**Background**

Contract machine shops that supply vehicle and machinery makers must prove the size of milled housings, fixtures and tools before they ship them. Many still send such work out to be measured and lose days. They need a computer-controlled bridge coordinate measuring machine of their own, in the middle price class. They accept it by a test on their own floor and expect their fitters to be able to adjust it.

**Goals**

- Measuring range 600 x 800 x 600 mm, down to the table's surface.
- 300 mm/s on each axis, reached within 0.4 s.
- Length error of at most 3.5 + L/250 micrometres (L in mm), tested to ISO 10360-2.
- Work of up to 300 kg, clamped with M8 screws.
- Probe equipment of up to 0.5 kg, on a 14 mm shank.
- If power or air fails, the probe must not drop.

**Constraints**

- Floor space 2.0 x 1.3 m, height 3.1 m, mass without work at most 850 kg.
- Table surface 650 to 850 mm above the floor, so that a trolley can serve it.
- Room at 20 ± 2 °C, with ordinary workshop floor vibration and some dust.
- Compressed air is on hand at 0.6 MPa; the machine may use up to 100 l/min of free air.
- The maker's existing control cabinet stands beside the machine and gives 24 V DC and 240 W for the drives. No mains voltage may enter the machine.
- Covers that an operator can lean on must take 150 N from a hand.
- 300 machines a year.

The maker has machining, sheet-metal, welding and assembly shops. Its regular suppliers include foundries, forges, extruders, injection moulders, plastics formers, stone works, gear cutters, grinders, platers and the usual catalogue houses.

The designer's answer:

**What has to move, and what must stay still**

The length error sets the character of the machine: at 600 mm I have 3.5 + 600/250 = 5.9 µm for everything. Speed and load are modest beside that.

First choice: does the bridge move, or the table? A moving table would carry 300 kg of work plus a slab of its own, say 0.8 x 0.6 x 0.1 m of granite, 140 kg. At 1 m/s² that is 440 N. A light bridge with its carriage and ram should stay under 90 kg, and 12 kg of ballast makes that 102, so 102 N does the same job. The bridge moves and the work stands still.

The table is granite, 140 thick, with the bridge's guide cut into it as a dovetail, so guide and table cannot shift against each other. A 200 mm slab would be stiffer, but adds 546 x 60/140 = 234 kg and breaks the 850 kg limit.

For guides I weigh profiled rails against air pads. Rails need no air, but they bring their own running error and a friction that reverses with direction. I take air pads: 25 of them, each fed through two 0.2 mm ruby orifices. At an estimated 3.1 l/min each they use 78 l/min.

**One leg guides, the other only stands**

Two guided legs would fight each other whenever the room warms. So only the wide leg is guided, by a saddle with two pads on top of the dovetail and two on each flank. The slim leg has a single pad on the table, and a steel bar inside that keeps the pad down.

The belt pulls at the wide leg, while the moving mass lies perhaps 0.55 m inboard. At the 200 N peak that gives 110 N m of yaw. The saddle's pads are 490 apart, so the flanks see about 225 N sideways, against 530 N from the springs behind each inner pad. A longer saddle would yaw less, but guide length is travel plus saddle: 850 + 490 + 80 = 1420, on a table of 1470.

The beam spans 917 mm between its fixings. I choose a triangular extrusion, 200 a side before its corners are cut off, with 6 mm walls and thick corners. Sprung pads on the rear face press the front and underside pads home together; a rectangular beam needs springs on two faces and a fourth lapped face. With I about 1.5 x 10⁷ mm⁴ and 250 N of carriage and ram at mid-span, it sags 250 x 917³/(48 x 69,000 x 1.5 x 10⁷) = 4 µm. That repeats, so the error map can take it out.

The ram is a 60 mm square extrusion with 4 mm walls, held by ten small pads in a square housing. A counterweight would double the mass moved up and down. Instead an air cylinder inside the ram carries it on a rod that hangs from the tower's top plate. Its net area is 173 mm², so 40 to 45 N needs 0.23 to 0.26 MPa.

**Three equal drives**

Each axis has a 24 V, 80 W motor, a 6 : 1 belt stage, and a T5 belt on a 20-tooth pulley of 15.9 mm pitch radius. Force is 0.25 x 6/0.0159 = 94 N; I count on 90 N rated and 200 N peak. At 300 mm/s the pulley turns at 180 rpm and the motor at 1080, of its 3000. A ballscrew would be stiffer, but its run-out would push a floating slide sideways. Belt stretch does no harm, because steel tape scales read the slides themselves.

Each tape lies on yielding adhesive and is fixed at one end only, so it grows as steel does and not as the aluminium or granite under it. Two degrees change 600 mm of steel by 13 µm, and steel work grows with it. Aluminium work does not match: it must be corrected for temperature, by a sensor that still has to be added to the model.

The Z motor has a 0.4 N m spring-applied brake: 0.4 x 6/0.0159 = 151 N against the ram's 45 N. A check valve keeps the balance pressure if the air fails. The bridge ends on 25 mm hydraulic dampers (102 kg at 0.3 m/s is 4.6 J, or 184 N), the carriage on 10 mm ones, the ram on rubber buffers.

**How the pieces are made at 300 a year**

Saddle, wide leg and carriage are complex and stiff, so they are sand-cast in A356 and milled; die-casting tools of that size would not pay. The wide leg is an open box with 6 mm walls and a zigzag of ribs, 5 mm thick at the open side and thicker inside, because they are cast with 1.5° of draft. Beam and ram are 6063 extrusions, ground, hard anodised and lapped. Pads are milled in 6061 and lapped. Large covers are vacuum-formed ABS, 2.5 mm thick, because moulds for pieces near a metre long cost too much here. Long flat covers are folded sheet. The stand is welded box tube.

The granite rests on three rubber isolators, so the stand cannot twist it. The near two are rated 500 kg. The single far one bears more, so it is rated 700 kg; it sits in the middle of a 950 mm rail, 80 x 60 x 3. At that rating the rail sees 6870 x 0.95/4 = 1630 N m, under 140 MPa in S235 even beside the hole for the isolator's stud. Two anti-tip bolts stand 4 mm clear.

Motors, bearings, belts, scales, read heads, probe, cylinder, dampers, energy chains and air fittings are bought.

**Lines, building and adjusting**

One plug joins the machine to its cabinet. Lines run through a chain in the channel beside the granite, up the wide leg behind its cover, through a second chain behind the beam, and into the tower. A third, small chain takes the probe lead and balance air to the ram. A fabric band closes the channel's slot and passes through a trough in the saddle, under the leg's shoe.

The saddle slides on from the rear with its springs slack; the outer flank's studs go in last and load them. Then come shoe, leg, beam with carriage, and the Z axis as one unit. The slim leg gets its ballast from below, before its foot. Two 6 mm dowels in each of the six frame joints let it come apart and return. The rigid studs square the axes and sit on the sides that stay open; a window in the slim leg reaches the one that levels the beam.

**Check against the brief**

- Range: met. The slides travel 850, 620 and 610 mm including end stops; less 25, 10 and 5 mm at each end that leaves 800, 600 and 600, and the stylus ball reaches the table.
- Speed: met by calculation, 300 mm/s in 0.3 s at 1 m/s²; with its ballast the bridge takes 102 N for that, of its 200 N peak.
- Length error: to be tested, after error mapping.
- 300 kg of work: met from the table's middle out to the slim leg, missed toward the corners. Set more than about 110 mm toward the far edge, it would take a far isolator like the near ones past its 500 kg. Hence the one rated 700 kg: work must stop short of the slim leg, so its centre lies less than 270 mm further out and brings under 500 + 300 x 270/726 = 612 kg. If it yields as far at its rating as the near ones do at theirs, its rubber is 1.4 times as stiff, and the table's own frequency there is √1.4 = 1.18 times as high; the test for floor vibration has to cover that. With 546 kg of granite and 102 kg of bridge, each near isolator bears about 180 kg, and 102 x 425/1050 = 41 kg less with the bridge at the other end; 300 kg at a far corner takes 300 x 735/1050 = 210 kg off one and tips the table onto a bolt. At a near corner it loads one with 180 + 160 + 210 = 550 kg, past its 500. So this need stays open: either isolators replace the two anti-tip bolts, with the table's twist worked out afresh, or the buyer accepts a limit on where heavy work stands, which he hasn't been asked yet. The handbook must say so and keep heavy work away from the corners, and the table must be loaded out to the limits it gives.
- M8 clamping: met, 17 inserts.
- Probe: met, 14 mm bore; the balance regulator has pressure to spare for 0.5 kg: even 45 + 5 = 50 N needs only 0.29 of its 0.4 MPa.
- No drop: met by calculation, 151 N against 45 N.
- Size: met, 1751 x 1160 x 2760 mm of 2000 x 1300 x 3100. Mass: met, 757 kg of 850.
- Table height: met, 760 mm, between 650 and 850.
- Air: 78 l/min estimated, to be tested. Supply: met by calculation; the three axes give out 3 x 90 N x 0.3 m/s = 81 W, and with their losses I count on 5 A at 24 V, 120 W of the 240 W, with no mains in the machine.
- Floor vibration, dust and ± 2 °C: to be tested.
- Leaning hand: to be tested. The strip beside the guide should sag 2 to 3 mm over a 4 mm gap.
- Price class: not costed.

Two more weak spots. With the carriage at the wide leg, only some 180 N would rest on the slim leg's pad without ballast. The X motor's full 200 N acts through the carriage's centre of mass, which with the ram up lies some 1.2 m above the guide; with the pad 943 mm out, that would take off about 255 N and lift it. The controller must therefore hold that motor to 140 N (the model has no such limit yet, only the 200 N peak), which still takes off nearly 180 N, so by itself it leaves no margin, and a full-speed run into the damper at 150 N is no better. Normal ramps need only some 25 N. The limit has to be proved on the first machine, and lowered if the pad touches. The slim leg therefore carries 12 kg of steel inside, a zinc-plated flat bar of 70 x 40 x 550 held to its outer wall by four M5 screws: 180 + 118 = 298 N hold the pad down, against 191 N at the damper and 255 N if the limit fails. With the carriage at the slim leg, the pad bears some 460 N, which it lifts on about 10 µm. And at the Y drive's peak a top pad may carry 1000 N, which leaves a film just under 5 µm; I want that measured on the first machine.

design.py (build123d, millimetres) builds the pieces and their assembly, and ends with product, the parts list, where each made piece names the folder of its shop programs. Its other words: bodies: what moves as one, the first standing still; joins: how the copies of a body hold; joints: a tree, each at 0 in the pose drawn; stops: copies that meet at the end of a range; couples: gears, screws, belts and cables; followers: pushed along until they touch; cables: drawn only; order: each copy with the way it comes from, and how far; show: about six seconds of the product at work; carries: the load of its use; yearly: how many are made in a year; spec: the ratings, loads, sizes and flows of such a product; drives: what moves each axis; tools: tool points with their payload. Part 1 of 5:

FILE: design.py
"""Moving-bridge coordinate measuring machine, 600 x 800 x 600 mm of travel.

The bridge (axis Y) runs along x, the carriage (axis X) along y, the ram (axis Z) along z.
Pieces of one link are drawn about that link's datum: FOOT, BEAM, SLIDE or RAM below.
"""
import math
from collections import defaultdict, namedtuple
from contextlib import contextmanager
from functools import cache

from build123d import *


# ---------------------------------------------------------------- sizes

BRIDGE_X, CARRIAGE_Y, RAM_AHEAD = -100, 325, 228
Y_RANGE, X_RANGE, Z_RANGE = (-270, 580), (-591, 29), (-605, 5)

# Granite table and its dovetail
TABLE_L, TABLE_T, TABLE_Z, TABLE_FAR, GROOVE_Y = 1470, 140, 760, 530, -345
GUIDE_Y, GUIDE_Z, GUIDE_W, GUIDE_H, GUIDE_LEAN = -450, 730, 120, 62, 20
INSERT_D, INSERT_L, INSERT_SUNK = 16, 20, 0.5
INSERT_XY = [(x, y) for x in (-600, 0, 600) for y in (-180, 90, 360)] + [(x, y) for x in (-450, -150, 150, 450) for y in (-45, 225)]
SPHERE_XY, SPHERE_D, SPHERE_H = (0, 90), 25, 170  # the reference sphere stands in an M8 insert

# Stand
STAND_Y, POST_X, POST_Y = 65, 525, 363
POST_W, POST_WALL, POST_L, POST_Z = 100, 5, 473, 75
TOP_RAIL, LOW_RAIL = (80, 60, 3), (40, 40, 3)  # width, height, wall
TOP_RAIL_Z, LOW_RAIL_Z = 514, 170
LONG_RAIL_L, CROSS_RAIL_L = 2 * POST_X - POST_W, 2 * POST_Y - POST_W
SEAT_T, MOUNT_H, MOUNT_STUD, TIP_GAP = 15, 39, 60, 4  # the rated load takes up to 2 of the gap over the anti-tip bolts
SKIRT_T, SKIRT_Z, SKIRT_TOP, SKIRT_Y = 1.2, 65, 600, POST_Y + POST_W / 2
ARCH_X, ARCH_Z, SKIRT_SCREW_X, SKIRT_SCREW_Z = 410, 130, 25, (120, 460)
END_SKIRT = [(POST_X + 1, -SKIRT_Y - SKIRT_T), (580, -SKIRT_Y - SKIRT_T, 2), (650, -295, 2), (650, 295, 2), (580, SKIRT_Y + SKIRT_T, 2), (POST_X + 1, SKIRT_Y + SKIRT_T)]
SOCKET_XZ, SOCKET_D, SOCKET_PITCH = (10, 225), 36, 38
AIR_XZ, AIR_PITCH, AIR_HOLES = (300, 430), 60, [(190, 330), (237, 560)]

# Channel round the dovetail
CHANNEL_X, PLATE_T, CHANNEL_TOP, CHANNEL_FLOOR, COVER_T = 803, 8, 800, 560, 2
CHANNEL_END = CHANNEL_X + PLATE_T
SIDE_COVER = [(-535, CHANNEL_TOP), (-552, CHANNEL_TOP, 4), (-572, 680, 640), (-552, CHANNEL_FLOOR - COVER_T, 4), (GROOVE_Y - 7, CHANNEL_FLOOR - COVER_T)]
INNER_STRIP = [(GROOVE_Y, 700), (GROOVE_Y, 762, 4), (-385, CHANNEL_TOP, 4), (-466, CHANNEL_TOP)]
GUARD_L, GUARD_H, GUARD_HOLES = (212, 66), (52, 162), ((8, 151), (58, 151))  # under the granite, and past its end
BAND_Y, BAND_W, BAND_T, BAND_Z, BAND_BAR_T = -478, 84, 0.8, 781, 4
GLIDE_D, GLIDE_X, GLIDE_Y = 4, 150, (-91, 35)  # rods that carry the band through the saddle
SPACER_Y, SPACER_Z, SPACER_W, SPACER_H, SPACER_PITCH = -420, 643, 120, 40, 84

# Air bearings: pad, ball stud and the wall that carries them, measured from the guide face
# Two jewels feed a pad, each its own groove on one side of the ball, so that a pad which tilts is pushed back.
Pad = namedtuple("Pad", "name length width thick groove")  # groove: its ends and its jewel along the pad, and half its span
LARGE_PAD = Pad("Large", 80, 40, 14, (5, 32, 13))  # lifts 480 N on 10 um, 960 N on 5 um
SMALL_PAD = Pad("Small", 50, 28, 12, (4, 18, 8.5))  # lifts 180 N on 11 um, 330 N on 7.5 um
Bearing = namedtuple("Bearing", "name pad stud nut wall key collar discs nested")
LARGE = Bearing("Large", LARGE_PAD, 12, 6, 38, 5, 5, 4.4, 2)  # discs: 5.0 free, 530 N as fitted
SMALL = Bearing("Small", SMALL_PAD, 10, 5, 26, 4, 2.5, 1.9, 1)  # discs: 2.4 free, 180 N as fitted
UNDER = LARGE._replace(pad=SMALL_PAD, wall=36)  # under the beam, where the load is light
FILM, PAD_GROOVE_W, PAD_GROOVE_DEPTH, PAD_CORNER = 0.01, 1, 0.05, 4
BALL_R, BALL_TIP, CUP_DEPTH = 4, 70, 2
ORIFICE_D, JEWEL_D, JEWEL_T, JEWEL_SEAT, FEED_D = 0.2, 2, 1, 1.2, 1  # a pad passes 3.1 l/min
GALLERY_D, GALLERY_Z, PORT_DEPTH = 4.2, 6.5, 6
KEEPER_XY, KEEPER_D, KEEPER_PLAY = (17, 8), 4, 1  # a shoulder screw keeps each pad from turning and from falling out

# Dowels 6 m6, pressed into a P7 hole in one piece and sliding in an F7 hole in the next
DOWEL_D, DOWEL_L, DOWEL_OVER, DOWEL_PRESS, DOWEL_SLIDE, DOWEL_DEPTH = 6, 20, 0.008, 5.98, 6.02, 11

# Saddle, shoe and wide leg, about FOOT: the middle of the dovetail's top under the beam
SADDLE_X, SADDLE_PADS, SADDLE_HALF, SADDLE_FOOT, DECK_UNDER, RIM_Z = (-320, 210), (-300, 190), 95, -54, 20, 54
TROUGH_Y, INNER_RIM_Y, FLANK_PAD_Z = (-76, 18), 36, -27
RISER_X, RISER_Y, WELL_END, WELL_Z = (-262, -200), -88, -76, 32  # the cables' groove up the outer skirt, and the manifold's well in the trough
SHOE_X, SHOE_Y, SHOE_T, SHOE_GRIP, NECK_Y, NECK_Z = (-190, 170), (-93, 36), 10, 4, (-77, -22), 78
BEAM_Z = 1682
LEG_TOP, LEG_OPEN, LEG_BACK, LEG_WALL, LEG_RIB, LEG_BAYS = BEAM_Z - GUIDE_Z, -76, 67.5, 6, 5, 6
LEG_HALF, FLANGE_HALF, FLANGE_T, LEG_NOTCH, LEG_SEAT_Y = (125, 50), (165, 82), 18, (56, 30), -10
STOCK, CAST_DRAFT = 2.5, 1.5
LEG_PARTING = LEG_OPEN - STOCK

# Beam, about BEAM: the middle of its underside
BEAM_SIDE, BEAM_CUT, BEAM_WALL, BEAM_CORNER, BEAM_Y = 200, 14, 6, 44, (-480, 525)
BEAM_H = BEAM_SIDE * math.sin(math.radians(60))
TABLE_LEAD_IN, BEAM_LEAD_IN, RAM_LEAD_IN = 3, 2, 1.5  # bevels by which each guide enters its pads
SLIM_XY, SLIM_W, SLIM_D, SLIM_WALL, SLIM_R, SLIM_CLEAR = (-65, 493), 100, 50, 3, 5, 4
SLIM_WINDOW_W, SLIM_WINDOW_Z, SLIM_WINDOW_R, LID_T, LID_LAP = 60, (38, 90), 7, 1.5, 12  # heights over the table
SLIM_DECK, SLIM_SEAM, SLIM_POCKET, SLIM_PAD_X, SPIGOT_PLAY = 18, 22, (96, 44), -7, 0.6  # the foot
SLIM_HEAD_T, SLIM_HEAD_END, SPIGOT_L, BEAM_BOLT_X, SLIM_AIR_X = 16, 85, 30, 70, -35
BALLAST_X, BALLAST_T, BALLAST_Z = (-45, 25), 40, (120, 670)  # 12 kg; measured from the slim leg's middle, and heights over the table
HOOD_T, HOOD_TOP, HOOD_REAR, HOOD_FLOOR, HOOD_NOTCH_X = 2, 192, 177, -42, 40
NOSE_T, NOSE_SLOPE, NOSE_ROOT, NOSE_X, NOSE_Z, NOSE_R, NOSE_SCREW_PITCH = 1.5, 18, (-28, 150), -87, 80, 24, 80
CAP_RIMS = (-465, 522)
SHELF_T, SHELF_X, SHELF_Z, SHELF_HOLES = 4, (108, 164), (70, 92), ((118, 76), (154, 76))  # the X belt's guard

# Carriage, about SLIDE: BEAM moved to the ram's place; pads are measured up the beam's faces
WING_HALF, BODY_HALF, CARRIAGE_END, END_SEAT_X = 118, 74, 72, 40  # the wings pass in front of the legs; the body stops 25 short of them
FRONT_PADS, REAR_PADS, UNDER_PADS, FRONT_PAD_T, REAR_PAD_T = 100, 45, 60, 42, 85
FLOOR_TOP, REAR_WALL_T, X_STOP_T, X_SCALE_T, FLOOR_AIR_Y = -16, 148, 126, 40, 26

# Z housing, ram and Z frame, about RAM: the ram's axis at the housing's lower end
HOUSING_Z, HOUSING_L, HOUSING_WALL, HOUSING_CUT, Z_PADS, PAIRED_PADS = 1622, 290, 10, 12, (260, 30), 15.5
EAR_X, EAR_Y, EAR_BOLT_Y = (59, 71), (46, 86), 75
RAM_W, RAM_WALL, RAM_Z, PLUG_L, RAM_CAP_T, Z_SCALE_X = 60, 4, (-16, 940), 16, 8, 22
RAM_BOSS, RAM_SCREW_PITCH, HOLDER_T, HOLDER_GRIP = 9, 49, 14, 10
HOUSING_HALF = RAM_W / 2 + SMALL.wall
FRAME_T, FRAME_HALF, FRAME_WEB, FRAME_Z = 4, 50, 118, (175, 1039)
TOP_PLATE_T, TOP_PLATE_FRONT, ANCHOR_T = 16, -21, 12
CYLINDER_BORE, CYLINDER_STROKE, CYLINDER_ROD = 16, 620, 6
RAM_AIR_XY, RAM_CABLE_XY = (0, 16), (-15, 12)
SHANK_D, HEAD_Z = 14, RAM_Z[0] - HOLDER_T

# Drives, about the countershaft at the housing's motor side
Belt = namedtuple("Belt", "pitch width back land tooth tip root")
T5, GT2 = Belt(5, 10, 0.5, 0.5, 1.2, 1.8, 2.65), Belt(2, 10, 0.38, 0.26, 0.7, 0.6, 1.25)
DRIVE_TEETH, WHEEL_TEETH, PINION_TEETH, REDUCTION_TEETH = 20, 120, 20, 150
DRIVE_R = DRIVE_TEETH * T5.pitch / math.tau
BLOCK_T, BLOCK_X, BLOCK_Y, BLOCK_STEP, MOTOR_FACE = 20, (-18, 104), (-40, 28), 42, 12
SHAFT_D, SHAFT_Z, SHAFT_COLLAR_D, SHAFT_FLAT, SHAFT_FLAT_L = 8, (-22, 40), 11, 0.5, (8, 19)
SHAFT_BEARING, IDLER_BEARING = (8, 22, 7, 12.5), (5, 16, 5, 8.5)  # 608 and 625: bore, outside, width, inner ring
SEAT_TIGHT, JOURNAL_D, PULLEY_SEAT_D = 0.012, 8.005, 7.99  # N7 bores, k5 journals, h7 under the pulleys
MOTOR_D, MOTOR_L, MOTOR_PILOT, MOTOR_PCD, MOTOR_SHAFT, MOTOR_SLIDE = 52, 100, 22, 40, 6, 3
BRAKE_MOTOR_L = 125
BELT_Z, REDUCTION_Z = -8.5, 34
ROLLER_D, ROLLER_W, ROLLER_FLANGE_D, ROLLER_FLANGE_T = 28.4, 15, 34, 1.5
FORK_X, FORK_ROOT, FORK_W, FORK_GAP, FORK_CHEEK, FORK_PITCH = (-32, 10), -21, 28, 17, 5, 16
CLAMP_L, CLAMP_W, CLAMP_T, CLAMP_GROOVE, CLAMP_PLAY, CLAMP_SQUEEZE, ARM_T = 60, 26, 6, 3, 0.2, 0.1, 4
Y_BELT_YZ, Y_SPAN, Y_CLAMP = (-503, 648), 1525, 692.5  # span and clamp are measured from the drive pulley
X_BELT_XZ, X_SPAN, X_CLAMP = (142, 116), 1012.5, 817.5
Z_BELT_XY, Z_SPAN, Z_CLAMP = (95, 25), 830, 167.5

# Scales, read heads, end stops and boards
TAPE_W, TAPE_T, Y_SCALE_Y, READER, READER_GAP = 8, 0.2, -42, (36, 14, 12.5), 0.8
BRACKET_L, BRACKET_W, BRACKET_T, BRACKET_TOP, BRACKET_PITCH, READER_X = 46, 28, 3, 36, 16, 27
STOP_L, STOP_W, STOP_H, STOP_GRIP, STOP_PITCH, STOP_AXIS, STOP_SPREAD, BUFFER_L = 20, 50, 36, 29, 40, 27, 8, 15
Damper = namedtuple("Damper", "name thread pitch stroke length rod")
LONG_DAMPER = Damper("Long", 14, 1.5, 25, 132, 6)  # the bridge, 4.6 J at full speed: 184 N
SHORT_DAMPER = Damper("Short", 10, 1, 10, 58, 4)  # the carriage, 1.5 J: 150 N
Y_DAMPER_YZ, DAMPER_BLOCK_X, DAMPER_BLOCK_W, DAMPER_BLOCK_PITCH = (-395, 759), (-55, -35), 36, 26
FLAT_SWITCH_X, FLAT_SWITCH_W, FLAT_SWITCH_H, FLAT_SWITCH_GRIP, Y_SWITCH_Y = (-39, 13), 30, 14, 10, 42  # measured from its sensing spot
BOARD_L, BOARD_W, BOARD_T, BOARD_INSET, BOARD_LIFT = 70, 50, 1.6, 4, 6
BOARD_PLUGS = {"trunk": (0, 270), "head": (14, 90), "probe": (-14, 90), "low": (0, 180), "high": (0, 0)}  # place along the edge, and the way that it faces
RELIEF_L, RELIEF_W, RELIEF_H, RELIEF_PITCH, RELIEF_WAY, FOAM_T, LANE = 48, 12, 11, 41, (35, 8), 5, 5.8
MANIFOLD_L, MANIFOLD_W, MANIFOLD_T, MANIFOLD_GRIP, MANIFOLD_PITCH, MANIFOLD_PORTS, MANIFOLD_COLLET = 90, 32, 14, 10, 12.5, 7, 2

# Energy chains: outside section, bend radius and the length of both straights together
Chain = namedtuple("Chain", "width height radius straights")
CHAINS = {"Y": Chain(36, 23, 38, 525), "X": Chain(26, 23, 38, 410), "Z": Chain(16.5, 15, 28, 395)}
CHAIN_END_L, CHAIN_WALL, CHAIN_HOLES, TRAY_T = 30, 2.5, (8, 22), 2
Y_CHAIN_YZ, Y_CHAIN_X, Y_TRAY_X = (-530, 567), (-211, -266), (-735, -190)  # the ends are given fixed first, then moving
X_CHAIN_XZ, X_CHAIN_Y, X_TRAY_W, X_TRAY_H = (157.5, -34), (80, 36), 34, 16
Z_CHAIN_Y, Z_CHAIN_Z = 74, (690, 990)

# Vacuum-formed covers: outlines at the rim as (u, v, corner radius)
SHELL, SHELL_DRAFT, SHELL_PAST = 2.5, 3, 15
LEG_COVER = [(-328, 40, 20), (-320, 112, 20), (-168, 198, 12), (-95, 990, 20), (88, 990, 20), (146, 550, 2000), (168, 195, 12), (200, 138, 40), (208, 40, 20)]
LEG_SEAM, LEG_OUTER, LEG_INNER, LEG_CREASE_X, LEG_POSTS = 50, -92, 85, -80, 15
TOE_PLUG_Z, TOE_PLUG_D = 93, 12
FRONT_CAP = [(-555, 556, 18), (-342, 556, 18), (-342, 764, 30), (-383, 803, 30), (-555, 803, 18), (-575, 680, 560)]
REAR_CAP = [(-555, 556, 26), (-285, 556, 26), (-285, 803, 36), (-555, 803, 26), (-575, 680, 500)]
CHANNEL_CAP_POST = 60
BEAM_CAP = [(-122, -6, 16), (30, -52, 80), (187, -52, 16), (187, 92, 8), (206, 108, 20), (206, 194, 56), (8, 201, 36), (-122, 30, 36)]
CAP_PANEL = [(6, -90), (46, 104, 105), (260, 104), (260, -90)]  # the sunk panel, drawn on past the cap's edges
CAP_POSTS, CAP_RECESS, CAP_RAMP, CAP_BLEND, CAP_BULB = (80, 50), 5, 35, 9, (14, 4)
CARRIAGE_COVER = [(-150, -10), (300, -36), (300, 280), (120, 258, 900), (-150, 116)]
CARRIAGE_FRONT, CARRIAGE_FRONT_R, CARRIAGE_REAR, CARRIAGE_POST = -122, 330, 243, 105
BEAM_WINDOW = [(106, -80), (360, -80), (360, 259), (233, 259, 8), (193, 217, 8), (150, 203, 20), (128, 178, 20), (126, 120, 8), (90, 92, 7), (106, 74, 8)]
TOWER_HALF, TOWER_SEAM, TOWER_TOP, TOWER_POST, TOWER_BOTTOM, TOWER_R = 100, 38, 1138, 25, (128, 198), (60, 20)
TOWER_X = (-HOUSING_HALF - TOWER_POST - SHELL, FRAME_WEB + FRAME_T + TOWER_POST + SHELL)

# Bought units
FOOT_D, ISOLATOR_D, STANDOFF_STUD = 120, 80, {3: 6, 4: 8, 5: 8}
PULLEY_FLANGE, PULLEY_HUB, PULLEY_SCREW_Z, WHEEL_HUB_D, PINION_HUB_D, HUB_SCREW_Z = (36, 1.5), (23, 6), -19, 25, 16, 24.5
FITTING_D, FITTING_L, ELBOW_D, ELBOW_AXIS, ELBOW_REACH, ELBOW_H, TUBE_D = 9.8, 16.7, 10.4, 7.5, 20.5, 14, 4
SWITCH_L, SWITCH_PROUD, BUFFER_D, BUFFER_STUD = 42, 10, 20, 18  # on Z a buffer gives 2.5 at full speed, and its switch is clear for 5
SKIRT_GROMMET, FRAME_GROMMET, CLINCH_HOLE = (12, 7, 1.5), (10, 5, 4), 5.4  # grommets: hole, bore, panel
SOCKET_FLANGE, SOCKET_DEEP, PLUG_END = (48, 3), 22, 60
MOTOR_SOCKET, MOTOR_PLUG, PROBE_SOCKET, PROBE_PLUG_L = (12, 8), (15, 14, 26), (8, 6), 22  # diameter, height, reach
HEAD_D, HEAD_L, HEAD_BALL, HEAD_REACH, PROBE_D, EXTENSION_L, PROBE_L, STYLUS_L, RUBY_D = 48, 52, 40, 109, 13, 50, 41, 30, 4

LEAD_IN = 0.6  # chamfer on spigots and seats
PITCH = {2: 0.4, 3: 0.5, 4: 0.7, 5: 0.8, 6: 1, 8: 1.25, 16: 2}
CLEARANCE = {3: 3.4, 4: 4.5, 5: 5.5, 6: 6.6, 8: 9}
X, Y, Z = Vector(1, 0, 0), Vector(0, 1, 0), Vector(0, 0, 1)


# ---------------------------------------------------------------- drawing aids

def sin(degrees):
    return math.sin(math.radians(degrees))


def cos(degrees):
    return math.cos(math.radians(degrees))


def tan(degrees):
    return math.tan(math.radians(degrees))


def facing(at, normal, along):
    """A place on a face: z out of the face, x along it."""
    return Plane(origin=at, x_dir=along, z_dir=normal).location


def spots(face, *points):
    """Places on a face, at these (u, v)."""
    return [face * Pos(*point) for point in points]


def pair(face, pitch):
    return spots(face, (-pitch / 2, 0), (pitch / 2, 0))


def square(face, length, width):
    return spots(face, *[(u * length / 2, v * width / 2) for u in (-1, 1) for v in (-1, 1)])


def moved(frame, places):
    return [frame * place for place in places]


def flipped(places):
    """The same places, seen from the piece that lies on the face."""
    return [place * Rot(180, 0, 0) for place in places]


def block(x, y, z):
    """A box between these limits."""
    return Solid.make_box(x[1] - x[0], y[1] - y[0], z[1] - z[0], Plane((x[0], y[0], z[0])))


def rod(d, start, end):
    return Solid.make_cylinder(d / 2, end - start, Plane((0, 0, start)))


def shifted(corners, by, closed=True):
    """The corners of a line moved to its left; by is one distance, or one for each side."""
    points, count = [Vector(*c[:2]) for c in corners], len(corners)
    by = by if isinstance(by, list) else [by] * count
    out = []
    for k, point in enumerate(points):
        before, after = (point - points[k - 1]).normalized(), (points[(k + 1) % count] - point).normalized()
        if not closed and k in (0, count - 1):
            out.append(tuple(point + Z.cross(after if k == 0 else before) * by[k])[:2])
            continue
        turn = before.cross(after).Z
        point += (after * by[k - 1] - before * by[k]) / turn
        out.append((point.X, point.Y, *[r - math.copysign(1, turn) * by[k] for r in corners[k][2:]]))
    return out


def outline(corners, inset=0):
    """A face through corners (u, v, radius), whose sides are moved inward by inset."""
    area = sum(a[0] * b[1] - a[1] * b[0] for a, b in zip(corners, corners[1:] + corners[:1]))
    corners = shifted(corners if area > 0 else corners[::-1], inset)
    points, arcs, ends = [Vector(*c[:2]) for c in corners], [], []
    for k, point in enumerate(points):
        back, on = (points[k - 1] - point).normalized(), (points[(k + 1) % len(points)] - point).normalized()
        half, r = back.get_angle(on) / 2, corners[k][2] if len(corners[k]) > 2 else 0
        ends.append((point + back * r / tan(half), point + on * r / tan(half)))
        arcs.append([Edge.make_three_point_arc(ends[k][0], point + (back + on).normalized() * (r / sin(half) - r), ends[k][1])] if r else [])
    return Face(Wire([edge for k, arc in enumerate(arcs) for edge in (Edge.make_line(ends[k - 1][1], ends[k][0]), *arc)]))


def rectangle(u, v, r=0):
    return [(u[0], v[0], r), (u[1], v[0], r), (u[1], v[1], r), (u[0], v[1], r)]


def folded(line, t):
    """The section of a sheet that lies to the left of line; its corners are (u, v, inner bend radius)."""
    near = list(line)
    for k in range(1, len(line) - 1):
        a, b, c = (Vector(*p[:2]) for p in line[k - 1:k + 2])
        near[k] = (b.X, b.Y, line[k][2] + t * ((b - a).cross(c - b).Z > 0))
    return outline(near + shifted(near, t, closed=False)[::-1])


def prism(plane, face, start, end):
    return Solid.extrude(plane.offset(start) * face, plane.z_dir * (end - start))


def turned(*profile):
    """A solid of revolution about z through (diameter, z)."""
    return Solid.revolve(Face(Wire.make_polygon([(d / 2, 0, z) for d, z in profile])), 360, Axis.Z)


def hexagon(flats, start, end):
    return prism(Plane.XY, outline([(flats / 2 / cos(30) * cos(a), flats / 2 / cos(30) * sin(a)) for a in range(0, 360, 60)]), start, end)


def cut(places, cutter):
    add([place * cutter for place in places], mode=Mode.SUBTRACT)


def drill(places, d, depth):
    """Plain holes into the piece under the face."""
    cut(places, rod(d, -depth, 0))


def clear(places, m, grip):
    """Clearance holes for screws of size m through the piece that lies on the face."""
    cut(places, rod(CLEARANCE[m], 0, grip))


def tap(places, m, depth):
    """Blind threads under the face, drilled three pitches deeper."""
    core, bottom = m - PITCH[m], -depth - 3 * PITCH[m]
    cut(places, turned((0, 0), (m, 0), (m, -depth), (core, -depth), (core, bottom), (0, bottom - 0.3 * core)))


def bore_seat(places, d, depth):
    """Bores with a chamfered mouth."""
    cut(places, turned((0, 0), (d + 2 * LEAD_IN, 0), (d, -LEAD_IN), (d, -depth), (0, -depth)))


def dowel_holes(places, d=DOWEL_PRESS):
    """Blind reamed holes under the face, drilled a little deeper."""
    core, bottom = DOWEL_D - 0.2, -DOWEL_DEPTH - 0.5
    cut(places, turned((0, 0), (d, 0), (d, -DOWEL_DEPTH), (core, -DOWEL_DEPTH), (core, bottom), (0, bottom - 0.3 * core)))


def bevel(places, size, width):
    """Bevels the end of a guide face; each place lies on that edge, with x off the end."""
    cut(places, prism(Plane.XZ, outline([(-size - 1, 1), (1, 1), (1, -size - 1)]), -width / 2, width / 2))


def dome(plane, corners, depth, edge, wall=0, draft=SHELL_DRAFT, past=SHELL_PAST):
    """A drafted body that stands on a plane, with its crown's edge rounded; wall gives the room inside it."""
    body = Solid.make_loft([(plane.offset(h) * outline(corners, wall / cos(draft) + h * tan(draft))).outer_wire() for h in (-past, depth - wall)], ruled=True)
    return body.fillet(edge - wall, body.faces().sort_by(Axis(plane.origin, plane.z_dir))[-1].edges()) if edge else body


def toward_y(corners):
    """An outline in x and z as it lies on a plane that faces +y."""
    return [(x, -z, *r) for x, z, *r in corners]


def side_plane(y, way):
    return Plane((0, y, 0), X, Y * way)


# ---------------------------------------------------------------- datums and hole patterns

FOOT = Pos(BRIDGE_X, GUIDE_Y, GUIDE_Z)
BEAM = Pos(BRIDGE_X, 0, BEAM_Z)
SLIDE = BEAM * Pos(0, CARRIAGE_Y, 0)
RAM = Pos(BRIDGE_X - RAM_AHEAD, CARRIAGE_Y, HOUSING_Z)
STAND = Pos(0, STAND_Y, 0)


def flank(side, x, along):
    """The middle of a pad on the dovetail's outer (-1) or inner (1) flank."""
    return facing((x, side * (GUIDE_W / 2 + FLANK_PAD_Z * tan(GUIDE_LEAN)), FLANK_PAD_Z), (0, side * cos(GUIDE_LEAN), -sin(GUIDE_LEAN)), along)


def slope(side, t, y, along, h=0):
    """A place t up the beam's front (-1) or rear (1) face, and h off it."""
    normal = Vector(side * sin(60), 0, cos(60))
    return facing(Vector(side * (BEAM_SIDE / 2 - t * cos(60)), y, t * sin(60)) + normal * h, normal, along)


def off_slope(side, t, h):
    point = slope(side, t, 0, Y, h).position
    return point.X, point.Z


def ram_face(normal, across, z, along=Z):
    return facing(normal * RAM_W / 2 + Z.cross(normal) * across + Z * z, normal, along)


def centres(belt, teeth, large, small):
    """The distance between two pulleys that an endless belt sets."""
    r1, r2, span = large * belt.pitch / math.tau, small * belt.pitch / math.tau, teeth * belt.pitch / 4
    for _ in range(20):
        a = math.asin((r1 - r2) / span)
        span = (teeth * belt.pitch - math.pi * (r1 + r2) - 2 * a * (r1 - r2)) / 2 / math.cos(a)
    return span


MOTOR_X = centres(GT2, REDUCTION_TEETH, WHEEL_TEETH, PINION_TEETH)

# Pads, in the lines in which they are piped; each pad's x points inboard, and aim is the way that the line's feed elbow looks.
# The rigid studs, which square the machine, lie on the sides that are open when it stands built; the sprung ones face them.
AirLine = namedtuple("AirLine", "size sprung aim pads")
Y_LINES = [AirLine(LARGE, False, Z, [facing((x, 0, 0), Z, way) for x, way in zip(SADDLE_PADS, (X, -X))])]
Y_LINES += [AirLine(LARGE, side > 0, Vector(0, side * sin(GUIDE_LEAN), cos(GUIDE_LEAN)), [flank(side, x, way) for x, way in zip(SADDLE_PADS, (X, -X))]) for side in (-1, 1)]
SLIM_PAD = facing((SLIM_XY[0] + SLIM_PAD_X, SLIM_XY[1], TABLE_Z - BEAM_Z), Z, -X)
SLIM_LINE = AirLine(LARGE, False, Z, [SLIM_PAD])
X_LINES = [AirLine(LARGE, False, -X, [slope(-1, FRONT_PAD_T, side * FRONT_PADS, Y * -side) for side in (-1, 1)])]
X_LINES += [AirLine(UNDER, False, Y * -side, [facing((end * UNDER_PADS, side * UNDER_PADS, 0), -Z, X * -end) for end in (-1, 1)]) for side in (-1, 1)]
X_LINES += [AirLine(LARGE, True, X, [slope(1, REAR_PAD_T, side * REAR_PADS, Y * -side)]) for side in (-1, 1)]
Z_LINES = [AirLine(SMALL, sprung, None, [ram_face(normal, across, z, way) for z, way in zip(Z_PADS, (-Z, Z))])
           for normal, across, sprung in ((-X, PAIRED_PADS, False), (-X, -PAIRED_PADS, False), (-Y, 0, False), (X, 0, True), (Y, 0, True))]

# Drive units: z along the shafts, x toward the motor
Y_DRIVE = facing((CHANNEL_X + BLOCK_Y[0], Y_BELT_YZ[0] + BELT_Z, Y_BELT_YZ[1]), -Y, Z)
X_DRIVE = facing((X_BELT_XZ[0], BEAM_Y[0] - PLATE_T + BLOCK_Y[0], X_BELT_XZ[1] - BELT_Z), Z, -X)
Z_DRIVE = facing((Z_BELT_XY[0], Z_BELT_XY[1] - BELT_Z, FRAME_Z[1] - BLOCK_Y[0]), Y, -X)
DRIVE_BOLTS = spots(facing((0, BLOCK_Y[0], BLOCK_T / 2), -Y, X), (-10, 0), (32, 0))
MOTOR_HOLES = [Rot(0, 0, turn) * Pos(MOTOR_PCD / 2, 0) for turn in range(0, 360, 90)]  # all four lie clear of the belt
MOTOR_SCREWS = moved(Pos(MOTOR_X, 0, MOTOR_FACE), MOTOR_HOLES)

# Belts: x from the drive pulley to the idler; the clamp sits on the run at +y
Y_BELT = Y_DRIVE * Pos(0, 0, BELT_Z) * facing((0, 0, 0), -Z, Y)
X_BELT = X_DRIVE * Pos(0, 0, BELT_Z) * facing((0, 0, 0), Z, -Y)
Z_BELT = Z_DRIVE * Pos(0, 0, BELT_Z) * facing((0, 0, 0), Z, -Y)
Y_IDLER, X_IDLER, Z_IDLER = (belt * Pos(span, 0, 0) * Rot(0, 0, 180) for belt, span in ((Y_BELT, Y_SPAN), (X_BELT, X_SPAN), (Z_BELT, Z_SPAN)))
BELT_BACK = DRIVE_R + T5.back
Y_GRIP, X_GRIP, Z_GRIP = (belt * facing((s, BELT_BACK, 0), -Y, X) for belt, s in ((Y_BELT, Y_CLAMP), (X_BELT, X_CLAMP), (Z_BELT, Z_CLAMP)))
CLAMP_SCREWS = square(Pos(), CLAMP_L - 10, CLAMP_W - 8)
Y_SLACK, X_SLACK, Z_SLACK = CHANNEL_X + Y_IDLER.position.X + FORK_X[0], BEAM_Y[1] - X_IDLER.position.Y + FORK_X[0], 9
ANCHOR_TOP = Z_IDLER.position.Z + FORK_X[0] - Z_SLACK


def tension_screws(idler, slack):
    return moved(idler, pair(facing((FORK_X[0] - slack, 0, 0), -X, Y), FORK_PITCH))


# End stops: x toward the moving member, origin on the guide under the damper's nose or the buffer's tip
Y_STOPS = [facing((BRIDGE_X + x + end, GUIDE_Y + Y_SWITCH_Y, GUIDE_Z), Z, way) for x, end, way in zip(SADDLE_X, Y_RANGE, (X, -X))]
X_STOPS = [slope(1, X_STOP_T, CARRIAGE_Y + side * CARRIAGE_END + end, Y * -side) for side, end in zip((-1, 1), X_RANGE)]
Y_DAMPERS = [facing((stop.position.X, *Y_DAMPER_YZ), Plane(stop).x_dir, Y) for stop in Y_STOPS]
DAMPER_SEAT = facing((0, 0, STOP_AXIS), X, Y)
DAMPER_SCREWS = pair(Pos(sum(DAMPER_BLOCK_X) / 2, 0, 0) * Rot(0, 0, 90), DAMPER_BLOCK_PITCH)
Y_SWITCHES, X_SWITCHES = ([stop * Pos(damper.stroke - 1, 0) for stop in stops] for stops, damper in ((Y_STOPS, LONG_DAMPER), (X_STOPS, SHORT_DAMPER)))
FLAT_SWITCH_SCREWS = pair(Pos(-24, 0) * Rot(0, 0, 90), 20)
ARM_Z = RAM_Z[1] + RAM_CAP_T
Z_STOPS = [facing((FRAME_WEB, -21, z + end), -X, way) for z, end, way in zip((ARM_Z, ARM_Z + ARM_T), Z_RANGE, (Z, -Z))]
STOP_SCREWS = spots(Pos(-BUFFER_L - STOP_L / 2, 0, 0), (0, -STOP_PITCH / 2), (0, STOP_PITCH / 2))

# Read heads: x away from the slide's end face, origin on the guide face
Y_READER = facing((SADDLE_X[0], Y_SCALE_Y, 0), Z, -X)
X_READER = slope(1, X_SCALE_T, -CARRIAGE_END, -Y)
Z_READER = ram_face(Y, Z_SCALE_X, HOUSING_L)
READER_TOP = TAPE_T + READER_GAP + READER[2]
READER_SCREWS = pair(Pos(READER_X, 0, READER_TOP), 20)
LARGE_BRACKET_Z, SMALL_BRACKET_Z = 29, 21


def bracket_screws(reader, height):
    return moved(reader, pair(facing((0, 0, height), X, Y), BRACKET_PITCH))


def board_posts(face):
    return square(face, BOARD_L - 2 * BOARD_INSET, BOARD_W - 2 * BOARD_INSET)


def skirt_screws(side, xs):
    return [facing((x, side * SKIRT_Y, z), Y * side, X) for x in xs for z in SKIRT_SCREW_Z]


def spacer_bolts(end, x=TABLE_L / 2):
    return pair(facing((end * x, SPACER_Y, SPACER_Z), X * end, Y), SPACER_PITCH)


def band_screws(end):
    return pair(facing((end * (CHANNEL_X + PLATE_T / 2), BAND_Y, BAND_Z), Z, Y), BAND_W - 24)


def lip_screws(end, y):
    return [Pos(end * (CHANNEL_X + PLATE_T / 2), y, CHANNEL_TOP - COVER_T)]


def floor_screws(xs, y):
    return [facing((x, y, CHANNEL_FLOOR), -Z, X) for x in xs]


def channel_cap_posts(end):
    return [facing((end * CHANNEL_END, y, z), X * end, Y) for y, z in ((-365, 735), (-490, 595))]


def beam_end(end):
    """The beam's near (-1) or far (1) end face; points on it are (x, z)."""
    return lambda *points, out=0: [facing((x, BEAM_Y[end > 0] + end * out, z), Y * end, X) for x, z in points]


def hood_screws(end):
    y = BEAM_Y[end > 0] + end * PLATE_T / 2
    return [Pos(x, y, HOOD_TOP - HOOD_T) for x in (52, 80)], [facing((HOOD_REAR - HOOD_T, y, z), X, Y) for z in (20, 80)]


def on_lip(x, h=0):
    """The point h over the hood's lip."""
    return x, NOSE_ROOT[1] + (x - NOSE_ROOT[0]) * tan(NOSE_SLOPE) + h / cos(NOSE_SLOPE)


def slim_screws(z):
    return [facing((SLIM_XY[0] + x, SLIM_XY[1] + SLIM_D / 2 - SLIM_WALL - 0.05, z), Y, X) for x in (-30, 15)]


def ram_screws(end):
    """On the ram's lower (-1) or upper (1) end face."""
    return square(facing((0, 0, RAM_Z[end > 0]), Z * end, X), RAM_SCREW_PITCH, RAM_SCREW_PITCH)


def tray_screws(end):
    return [facing((X_CHAIN_XZ[0], BEAM_Y[end > 0] + end * PLATE_T / 2, X_CHAIN_XZ[1]), -Z, X)]


def saddle_screws(end):
    """For the chain's arm on the saddle's front (-1), and the belt's on its rear (1)."""
    return [facing((SADDLE_X[end > 0], y, z), X * end, Y) for y, z in ((-84, 2), (-83, -22))]


def carriage_screws(side, places):
    """On the near (-1) or far (1) end of the carriage's rear wall."""
    return [facing((x, side * CARRIAGE_END, z), Y * side, X) for x, z in (off_slope(1, t, LARGE_BRACKET_Z) for t in places)]


def carriage_posts(side):
    return [facing((x, side * HOUSING_HALF, z), Y * side, X) for x, z in ((-32, 70), (32, 112))]


SOCKET = facing((SOCKET_XZ[0], -SKIRT_Y - SKIRT_T, SOCKET_XZ[1]), -Y, X)
SOCKET_SCREWS = square(SOCKET, SOCKET_PITCH, SOCKET_PITCH)
AIR_UNIT = facing((AIR_XZ[0], SKIRT_Y + SKIRT_T, AIR_XZ[1]), Y, -X)
AIR_SCREWS = pair(AIR_UNIT * Rot(0, 180, 0), AIR_PITCH)
STRIP_SCREWS = [facing((x, GROOVE_Y, 750), -Y, X) for x in (-690, -470, 160, 440, 720)]
GUARDS = [facing((end * (CHANNEL_X - 1), GROOVE_Y - COVER_T * (1 + (end > 0)), CHANNEL_FLOOR), Y * end, X * -end) for end in (-1, 1)]
GUARD_SCREWS = [facing((end * (CHANNEL_X - 1 - x), GROOVE_Y - COVER_T, CHANNEL_FLOOR + z), Y, X) for end in (-1, 1) for x, z in GUARD_HOLES]
LIP_SCREW_Y, STRIP_SCREW_Y, FLOOR_SCREW_Y = -540, -410, -441
COVER_POSTS = [facing((x, FLOOR_SCREW_Y, TABLE_Z - TABLE_T), -Z, X) for x in (-450, 0, 450)]
COVER_END_SCREWS = floor_screws((-CHANNEL_X - PLATE_T / 2, CHANNEL_X + PLATE_T / 2), -520)
Y_BOARD = facing((CHANNEL_END, -455, 705), X, Y)
SHOE_SCREWS = spots(Pos(0, 0, RIM_Z), (-178, -85), (158, -85), (-178, 27), (-60, 27), (60, 27), (158, 27))
NECK, BEAM_SEAT = Pos(0, -48, NECK_Z), Pos(0, 26, LEG_TOP)
LEG_BOLTS = square(NECK, 294, 28)
BEAM_BOLTS = flipped(square(BEAM_SEAT, 2 * BEAM_BOLT_X, 44))
LEG_POST_XZ = [(x * side, z) for x, z in ((100, NECK_Z + FLANGE_T / 2 + 1), (45, LEG_TOP - FLANGE_T / 2 - 2)) for side in (-1, 1)]
OUTER_POSTS = [facing((x, LEG_OUTER + SHELL + LEG_POSTS, z), -Y, X) for x, z in LEG_POST_XZ]
INNER_POSTS = [facing((x, LEG_BACK, z), Y, X) for x, z in LEG_POST_XZ]
Y_MANIFOLD = facing((-105, sum(TROUGH_Y) / 2, WELL_Z), Z, Y)
X_MANIFOLD = facing((0, -29, -UNDER.wall), -Z, -X)
MANIFOLD_SCREWS = pair(Pos(0, -10.5), 70)
X_ARM_SCREWS, X_CHAIN_ARM_SCREWS = carriage_screws(-1, (72, 92)), carriage_screws(1, (22, 42))
FLOOR_AIR = pair(facing((-UNDER_PADS - SMALL_PAD.length / 2 - ELBOW_AXIS, 0, -UNDER.wall), -Z, Y), 2 * FLOOR_AIR_Y)
BEAM_END_XZ = [(-74, 15), (74, 15), (0, 143)]
BEAM_CAP_XZ = [(-68, 34), (-5, 125), (150, 20)]
BEAM_AIR_XZ, X_CABLE_WAYS, Y_CABLE_WAYS, Z_CABLE_WAYS = (32, 22), [(148, -8), (120, 62)], [(-400, 700), (-440, 595)], [(-13, 285), (-13, 1014)]
X_BOARD = facing((-15, BEAM_Y[0] - PLATE_T, 68), -Y, X)
SLIM_BOLTS = pair(facing((0, SLIM_XY[1], 0), -Z, X), 2 * BEAM_BOLT_X)
SLIM_AIR = [Pos(SLIM_AIR_X, SLIM_XY[1], BEAM_WALL)]
SLIM_BOTTOM = TABLE_Z - BEAM_Z + SLIM_SEAM
SLIM_SCREW_Z = (-SLIM_HEAD_T - SPIGOT_L / 2, SLIM_BOTTOM + (LARGE.wall - SLIM_SEAM) / 2)
BALLAST_SCREWS = [place for z in (BALLAST_Z[0] + 30, BALLAST_Z[1] - 30) for place in slim_screws(TABLE_Z - BEAM_Z + z)]
SLIM_WINDOW_H = SLIM_WINDOW_Z[1] - SLIM_WINDOW_Z[0]
SLIM_WINDOW = facing((SLIM_XY[0], SLIM_XY[1] + SLIM_D / 2, TABLE_Z - BEAM_Z + sum(SLIM_WINDOW_Z) / 2), Y, X)
LID_SCREWS = pair(Pos(), SLIM_WINDOW_W + LID_LAP)
HOOD = [(HOOD_REAR - 32, HOOD_FLOOR), (HOOD_REAR, HOOD_FLOOR, 3), (HOOD_REAR, HOOD_TOP, 28), (12, HOOD_TOP, 3), (*NOSE_ROOT, 3), on_lip(-66)]
NOSE = [on_lip(-33, NOSE_T), (*on_lip(NOSE_X, NOSE_T), NOSE_R - NOSE_T), (NOSE_X, NOSE_Z, NOSE_R - NOSE_T), (-60, NOSE_Z)]
NOSE_SCREWS = [facing((-48, -410 + k * NOSE_SCREW_PITCH, on_lip(-48)[1]), (-sin(NOSE_SLOPE), 0, cos(NOSE_SLOPE)), Y) for k in range(12)]
EAR_SEAT, FRAME_SEAT = facing((EAR_X[1], 0, 65), -X, Y), facing((EAR_X[1], 0, 232), X, Y)
EAR_BOLTS, FRAME_BOLTS = square(EAR_SEAT, 2 * EAR_BOLT_Y, 58), square(FRAME_SEAT, 2 * EAR_BOLT_Y, 76)
Z_FRAME = [(EAR_X[1] + FRAME_T, -EAR_Y[1]), (EAR_X[1] + FRAME_T, -FRAME_HALF - FRAME_T, FRAME_T), (FRAME_WEB + FRAME_T, -FRAME_HALF - FRAME_T, FRAME_T)]
Z_FRAME += [(x, -y, *r) for x, y, *r in Z_FRAME[::-1]]
TOP_PLATE_Z = FRAME_Z[1] - TOP_PLATE_T / 2
TOP_SCREWS = [pair(facing((FRAME_WEB, -17, TOP_PLATE_Z), X, Y), 34), *[[facing((90, side * FRAME_HALF, TOP_PLATE_Z), Y * side, X)] for side in (-1, 1)]]
ANCHOR_SCREWS = pair(facing((FRAME_WEB, Z_BELT_XY[1], ANCHOR_TOP - ANCHOR_T / 2), X, Y), 24)
Z_BOARD = facing((FRAME_WEB + FRAME_T, 0, 600), X, Z)
Z_MANIFOLD = facing((3, -HOUSING_HALF, 186), -Y, X)
REGULATOR = facing((EAR_X[1], -70, 450), -X, Z)
REGULATOR_SCREWS = pair(REGULATOR * Rot(0, 180, 0), 30)
FRONT_POSTS = [facing((-HOUSING_HALF, 0, 200), -X, Y), facing((TOP_PLATE_FRONT, 0, TOP_PLATE_Z), -X, Y)]
REAR_POSTS = square(facing((FRAME_WEB + FRAME_T, 0, 640), X, Y), 64, 720)
GLIDES = [facing((side * GLIDE_X, GLIDE_Y[0], BAND_Z - GUIDE_Z - GLIDE_D / 2), Y, X) for side in (-1, 1)]
SKIRT_WAYS = [facing((x, SKIRT_Y + SKIRT_T, z), Y, X) for x, z in AIR_HOLES]
FLANGE_WAYS = [facing((EAR_X[1] + FRAME_T, y, z), X, Y) for y, z in ((70, 730), (76, 750))]
FRAME_WAYS = [facing((FRAME_WEB + FRAME_T, y, z), X, Y) for y, z in Z_CABLE_WAYS] + FLANGE_WAYS

# Two dowels in each joint of the measuring frame, named after the piece that they are pressed into
SADDLE_DOWELS, SHOE_DOWELS, LEG_DOWELS = spots(Pos(0, 0, RIM_Z), (-120, -85), (110, 27)), pair(NECK, 220), pair(BEAM_SEAT, 2 * BEAM_BOLT_X)
SLIM_DOWELS = pair(Pos(0, SLIM_XY[1] - 15, 0), 2 * BEAM_BOLT_X)
CARRIAGE_DOWELS, HOUSING_DOWELS = pair(EAR_SEAT, 2 * EAR_BOLT_Y), pair(FRAME_SEAT, 2 * EAR_BOLT_Y)

# The chains' fixed and moving ends, each about its link's datum: x toward the bend, z toward the other run
Y_CHAIN_TOP, X_CHAIN_TOP, Z_CHAIN_X = (base + way * (2 * CHAINS[axis].radius + CHAINS[axis].height) for axis, base, way in (("Y", Y_CHAIN_YZ[1] - GUIDE_Z, 1), ("X", X_CHAIN_XZ[1], 1), ("Z", EAR_X[1], -1)))
CHAIN_ENDS = {"Y": (facing((Y_CHAIN_X[0], *Y_CHAIN_YZ), Z, -X), facing((Y_CHAIN_X[1], Y_CHAIN_YZ[0] - GUIDE_Y, Y_CHAIN_TOP), -Z, -X)),
              "X": (facing((X_CHAIN_XZ[0], X_CHAIN_Y[0], X_CHAIN_XZ[1]), Z, Y), facing((X_CHAIN_XZ[0], X_CHAIN_Y[1], X_CHAIN_TOP), -Z, Y)),
              "Z": (facing((EAR_X[1], Z_CHAIN_Y, Z_CHAIN_Z[0]), -X, -Z), facing((Z_CHAIN_X, Z_CHAIN_Y, Z_CHAIN_Z[1]), X, -Z))}
CHAIN_SCREWS = [Pos(x, 0) for x in CHAIN_HOLES]
Y_TRAY_SCREWS = [facing((x, -472, TABLE_Z - TABLE_T), -Z, X) for x in (-700, -460, -220)]

# Where the cables are held on their way to the chains: clamps under the granite and the carriage, and a post to tie them to
TABLE_RELIEF = facing((-130, -410, TABLE_Z - TABLE_T), -Z, X)
CARRIAGE_RELIEF = facing((92, 10, -UNDER.wall), -Z, Y)
RELIEF_SCREWS = pair(Pos(), RELIEF_PITCH)
BEAM_TIE_POST = facing((116, BEAM_Y[0] - PLATE_T, X_CABLE_WAYS[0][1]), -Y, X)
SHANK_SCREW = facing((SHANK_D / 2, 0, HEAD_Z + HOLDER_T / 2), X, Z)


# ---------------------------------------------------------------- stand

def tube_section(w, h, wall, r):
    return outline(rectangle((-w / 2, w / 2), (-h / 2, h / 2), r)) - outline(rectangle((-w / 2, w / 2), (-h / 2, h / 2), r), wall)


@cache
def make_stand_leg():
    with BuildPart() as leg:
        extrude(tube_section(POST_W, POST_W, POST_WALL, 2 * POST_WALL), POST_L)
        drill(moved(Pos(0, POST_Y, -POST_Z), skirt_screws(-1, (-SKIRT_SCREW_X, SKIRT_SCREW_X))), 5, POST_WALL)
    return leg.part


@cache
def make_rail(section, length, hole=0):
    """A rail of box tube; the hole lets the middle isolator's stud through and vents the weld"""
    w, h, wall = section
    with BuildPart() as rail:
        extrude(Plane.YZ * tube_section(w, h, wall, 2 * wall), length / 2, both=True)
        drill([Pos(0, 0, h / 2)], hole or 4.5, wall)
    return rail.part


@cache
def make_seat_plate():
    with BuildPart() as plate:
        with BuildSketch():
            RectangleRounded(POST_W, POST_W, 2 * POST_WALL)
            Circle(16 / 2, mode=Mode.SUBTRACT)  # M16
        extrude(amount=SEAT_T)
    return plate.part


@cache
def make_side_skirt(side):
    half = POST_X - 1
    edge = [(-half, SKIRT_Z), (-ARCH_X - 20, SKIRT_Z, 10), (-ARCH_X, ARCH_Z, 20), (ARCH_X, ARCH_Z, 20), (ARCH_X + 20, SKIRT_Z, 10), (half, SKIRT_Z), (half, SKIRT_TOP), (-half, SKIRT_TOP)]
    with BuildPart() as skirt:
        with BuildSketch(Plane.XZ.offset(-side * (SKIRT_Y + SKIRT_T / 2))):
            add(outline(edge))
            if side < 0:
                with Locations(SOCKET_XZ):
                    Circle(SOCKET_D / 2 + 0.5, mode=Mode.SUBTRACT)
            else:
                with Locations(AIR_HOLES):
                    Circle(SKIRT_GROMMET[0] / 2, mode=Mode.SUBTRACT)
        extrude(amount=SKIRT_T / 2, both=True)
        clear(skirt_screws(side, (SKIRT_SCREW_X - POST_X, POST_X - SKIRT_SCREW_X)), 5, SKIRT_T)
        if side < 0:
            drill(SOCKET_SCREWS, CLEARANCE[4], SKIRT_T)
        else:
            clear(AIR_SCREWS, 5, SKIRT_T)
    return skirt.part


@cache
def make_end_skirt():
    with BuildPart() as skirt:
        with BuildSketch(Plane.XY.offset(SKIRT_Z)):
            add(folded(END_SKIRT, SKIRT_T))
        extrude(amount=SKIRT_TOP - SKIRT_Z)
        for side in (-1, 1):
            clear(skirt_screws(side, [POST_X + SKIRT_SCREW_X]), 5, SKIRT_T)
    return skirt.part


# ---------------------------------------------------------------- table and channel

INSERT = [(0, 0), (INSERT_D - 1, 0), (INSERT_D, 0.5), (INSERT_D, INSERT_L - 0.5), (INSERT_D - 1, INSERT_L), (0, INSERT_L)]
INSERT_GROOVES, INSERT_GROOVE_W, INSERT_GROOVE_D = (4, 10), 3, 14


@cache
def make_table_insert():
    """M8 clamping insert; the grooves key it in its epoxy"""
    with BuildPart() as insert:
        add(turned(*INSERT))
        for z in INSERT_GROOVES:
            add(rod(INSERT_D + 2, z, z + INSERT_GROOVE_W) - rod(INSERT_GROOVE_D, z, z + INSERT_GROOVE_W), mode=Mode.SUBTRACT)
        drill([Pos(0, 0, INSERT_L)], 8, INSERT_L)
    return insert.part


@cache
def make_channel_spacer():
    with BuildPart() as spacer:
        with BuildSketch():
            RectangleRounded(SPACER_W, SPACER_H, 4)
        extrude(amount=CHANNEL_X - TABLE_L / 2)
        clear(pair(Pos(), SPACER_PITCH), 8, CHANNEL_X - TABLE_L / 2)
    return spacer.part


@cache
def make_channel_plate(end):
    """Closes the channel at the front (-1), where it holds the idler, or at the rear (1), where it holds the drive."""
    top, left, right = CHANNEL_TOP - COVER_T, BAND_Y - BAND_W / 2 - 2, BAND_Y + BAND_W / 2 + 2
    inner = [(-290, CHANNEL_FLOOR, 20), (-290, top, 30)] if end > 0 else [(GROOVE_Y - 3, CHANNEL_FLOOR, 3), (GROOVE_Y - 3, 760, 5), (-388, top, 5)]
    edge = [(-548, CHANNEL_FLOOR, 5), *inner, (right, top, 2), (right, BAND_Z, 1.5), (left, BAND_Z, 1.5), (left, top, 2), (-548, top, 4), (-562, 680, 500)]
    with BuildPart() as plate:
        with BuildSketch(Plane.YZ.offset(end * (CHANNEL_X + PLATE_T / 2))):
            add(outline(edge))
            if end > 0:
                with Locations(Y_CABLE_WAYS):
                    SlotOverall(42, 20, mode=Mode.SUBTRACT)
        extrude(amount=PLATE_T / 2, both=True)
        clear(spacer_bolts(end, CHANNEL_X), 8, PLATE_T)
        drill(channel_cap_posts(end), 4, PLATE_T)
        drill([facing((end * CHANNEL_END, *Y_DAMPER_YZ), X * end, Y)], LONG_DAMPER.thread, PLATE_T)
        tap(band_screws(end) + [COVER_END_SCREWS[end > 0]], 4, 10)
        tap(lip_screws(end, LIP_SCREW_Y), 3, 8)
        if end > 0:
            clear(moved(Y_DRIVE, DRIVE_BOLTS), 5, PLATE_T)
            drill(board_posts(Y_BOARD), 3, PLATE_T)
        else:
            clear(tension_screws(Y_IDLER, Y_SLACK), 5, PLATE_T)
            tap(lip_screws(end, STRIP_SCREW_Y), 3, 8)
    return plate.part


@cache
def make_band_bar():
    with BuildPart() as bar:
        with BuildSketch():
            RectangleRounded(BAND_W, 14, 2)
        extrude(amount=BAND_BAR_T)
        clear(pair(Pos(), BAND_W - 24), 4, BAND_BAR_T)
    return bar.part


@cache
def make_side_cover():
    with BuildPart() as cover:
        with BuildSketch(Plane.YZ):
            add(folded(SIDE_COVER, COVER_T))
        extrude(amount=CHANNEL_END, both=True)
        clear(lip_screws(-1, LIP_SCREW_Y) + lip_screws(1, LIP_SCREW_Y), 3, COVER_T)
        clear(COVER_END_SCREWS + floor_screws([post.position.X for post in COVER_POSTS], FLOOR_SCREW_Y), 4, COVER_T)
    return cover.part


@cache
def make_inner_strip():
    """Roofs the groove beside the dovetail; it slides out to the front to free the saddle's upper studs."""
    with BuildPart() as strip:
        with BuildSketch(Plane.YZ.offset(-CHANNEL_END)):
            add(folded(INNER_STRIP, COVER_T))
        extrude(amount=CHANNEL_END + CHANNEL_X)
        clear(STRIP_SCREWS + GUARD_SCREWS, 4, COVER_T)
        clear(lip_screws(-1, STRIP_SCREW_Y), 3, COVER_T)
    return strip.part

@cache
def make_channel_guard():
    """Shuts the channel past the granite's end and under it, where a hand could reach the Y belt's pulleys"""
    (long, short), (low, high) = GUARD_L, GUARD_H
    with BuildPart() as guard:
        with BuildSketch():
            add(outline([(0, 0, 3), (long, 0, 3), (long, low, 3), (short, low, 3), (short, high, 3), (0, high, 3)]))
            with Locations(*GUARD_HOLES):
                Circle(CLINCH_HOLE / 2, mode=Mode.SUBTRACT)  # for M4 self-clinching nuts
        extrude(amount=COVER_T)
    return guard.part


Y_TRAY_WALL = Y_CHAIN_YZ[0] + CHAINS["Y"].width / 2 + TRAY_T
Y_TRAY = [(-462, TABLE_Z - TABLE_T), (Y_TRAY_WALL, TABLE_Z - TABLE_T, TRAY_T), (Y_TRAY_WALL, Y_CHAIN_YZ[1], TRAY_T), (Y_CHAIN_YZ[0] - CHAINS["Y"].width / 2, Y_CHAIN_YZ[1])]


@cache
def make_y_chain_tray():
    """Hangs under the granite; the chain's lower run lies on it"""
    with BuildPart() as tray:
        with BuildSketch(Plane.YZ.offset(Y_TRAY_X[0])):
            add(folded(Y_TRAY, TRAY_T))
        extrude(amount=Y_TRAY_X[1] - Y_TRAY_X[0])
        clear(Y_TRAY_SCREWS, 4, TRAY_T)
        drill(moved(CHAIN_ENDS["Y"][0], CHAIN_SCREWS), CLEARANCE[3], TRAY_T)
    return tray.part


# ---------------------------------------------------------------- air bearings

def pad_ports(pad):
    """The outer and the inner end of the gallery."""
    return [facing((end * pad.length / 2, 0, GALLERY_Z), X * end, Y) for end in (-1, 1)]


def pad_jewels(pad):
    return pair(Pos(), 2 * pad.groove[1])


def ball_height(pad):
    return pad.thick - CUP_DEPTH + BALL_R


@cache
def make_pad(pad):
    """Air from the gallery passes two jewels into the face's two grooves; the stud's ball sits in the cup"""
    # Lapping the face leaves the grooves 0.03 deep
    inner, outer, half = pad.groove
    with BuildPart() as plate:
        with BuildSketch():
            RectangleRounded(pad.length, pad.width, PAD_CORNER)
        extrude(amount=pad.thick)
        chamfer(plate.faces().sort_by(Axis.Z)[0].edges(), LEAD_IN)
        with BuildSketch():
            with Locations(pad_jewels(pad)):
                SlotCenterToCenter(2 * half, PAD_GROOVE_W, rotation=90)
            with GridLocations(inner + outer, 2 * half, 2, 2):
                SlotCenterToCenter(outer - inner, PAD_GROOVE_W)
        extrude(amount=PAD_GROOVE_DEPTH, mode=Mode.SUBTRACT)
        cut([Pos(0, 0, ball_height(pad))], Solid.make_sphere(BALL_R))
        tap([Pos(*KEEPER_XY, pad.thick)], 3, 8)
        drill(pad_ports(pad)[:1], GALLERY_D, pad.length)
        drill(pad_ports(pad), 5, PORT_DEPTH)  # M5
        cut(pad_jewels(pad), rod(FEED_D, 0, GALLERY_Z))
        cut(pad_jewels(pad), rod(JEWEL_D + 0.05, 0, JEWEL_SEAT))
    return plate.part


def stud_end(size):
    """From the ball's centre to the stud's outer end."""
    return size.wall + size.nut + 2 - ball_height(size.pad)


def key_socket(size):
    return hexagon(size.key, stud_end(size) - size.key, stud_end(size))


def ball_end():
    return Solid.make_sphere(BALL_R, angle1=-BALL_TIP, angle2=0)


def stud_profile(size):
    d, end = size.stud, stud_end(size)
    return [(2 * BALL_R, 0), (2 * BALL_R, 3), (d, 3 + d / 2 - BALL_R), (d, end - 0.8), (d - 1.6, end)]


@cache
def make_ball_stud(size):
    """Fine thread, pitch 1; it sets the pad's place."""
    end, depth = stud_end(size), size.key + 3
    with BuildPart() as stud:
        add([ball_end(), turned((0, 0), *stud_profile(size), (0, end))])
        add(turned((0, end), (size.key, end), (size.key, end - depth), (0, end - depth - 0.3 * size.key)), mode=Mode.SUBTRACT)
        add(key_socket(size), mode=Mode.SUBTRACT)
    return stud.part


def jack_profile(size):
    d, start, end = size.stud, size.collar + size.discs, stud_end(size)
    return [(d - 1.6, start), (d, start + 0.8), (d, end - 0.8), (d - 1.6, end)]


@cache
def make_jackscrew(size):
    """Fine thread, pitch 1; it squeezes the disc springs, and its bore guides the plunger."""
    profile = jack_profile(size)
    with BuildPart() as screw:
        add(turned((size.key, profile[0][1]), *profile, (size.key, profile[-1][1])))
        add(key_socket(size), mode=Mode.SUBTRACT)
    return screw.part


def plunger_profile(size):
    collar, stem, end = size.stud - 1.5, size.key - 0.05, size.collar + size.discs + 1.5 * size.key
    return [(2 * BALL_R, 0), (2 * BALL_R, 1), (collar, 2), (collar, size.collar), (stem, size.collar), (stem, end - 0.4), (stem - 0.8, end)]


@cache
def make_plunger(size):
    profile = plunger_profile(size)
    with BuildPart() as plunger:
        add([ball_end(), turned((0, 0), *profile, (0, profile[-1][1]))])
    return plunger.part


def pad_holes(lines):
    """For each pad: the stud's thread, and the hole for its keeper."""
    for size, _, _, pads in lines:
        drill([pad * Pos(0, 0, size.wall) for pad in pads], size.stud, size.wall - size.pad.thick)
        drill([pad * Pos(*KEEPER_XY, size.wall) for pad in pads], KEEPER_D + 0.5, size.wall - size.pad.thick)


# ---------------------------------------------------------------- bridge

SADDLE_CHANNEL = [(-75.5, SADDLE_FOOT - STOCK), (-73.5, DECK_UNDER, 5), (73.5, DECK_UNDER, 5), (75.5, SADDLE_FOOT - STOCK)]
SADDLE_WELL = [(RISER_X[0], TROUGH_Y[1], 11), (RISER_X[0], -110), (RISER_X[1], -110), (RISER_X[1], TROUGH_Y[0]), (WELL_END, TROUGH_Y[0], 11), (WELL_END, TROUGH_Y[1], 11)]
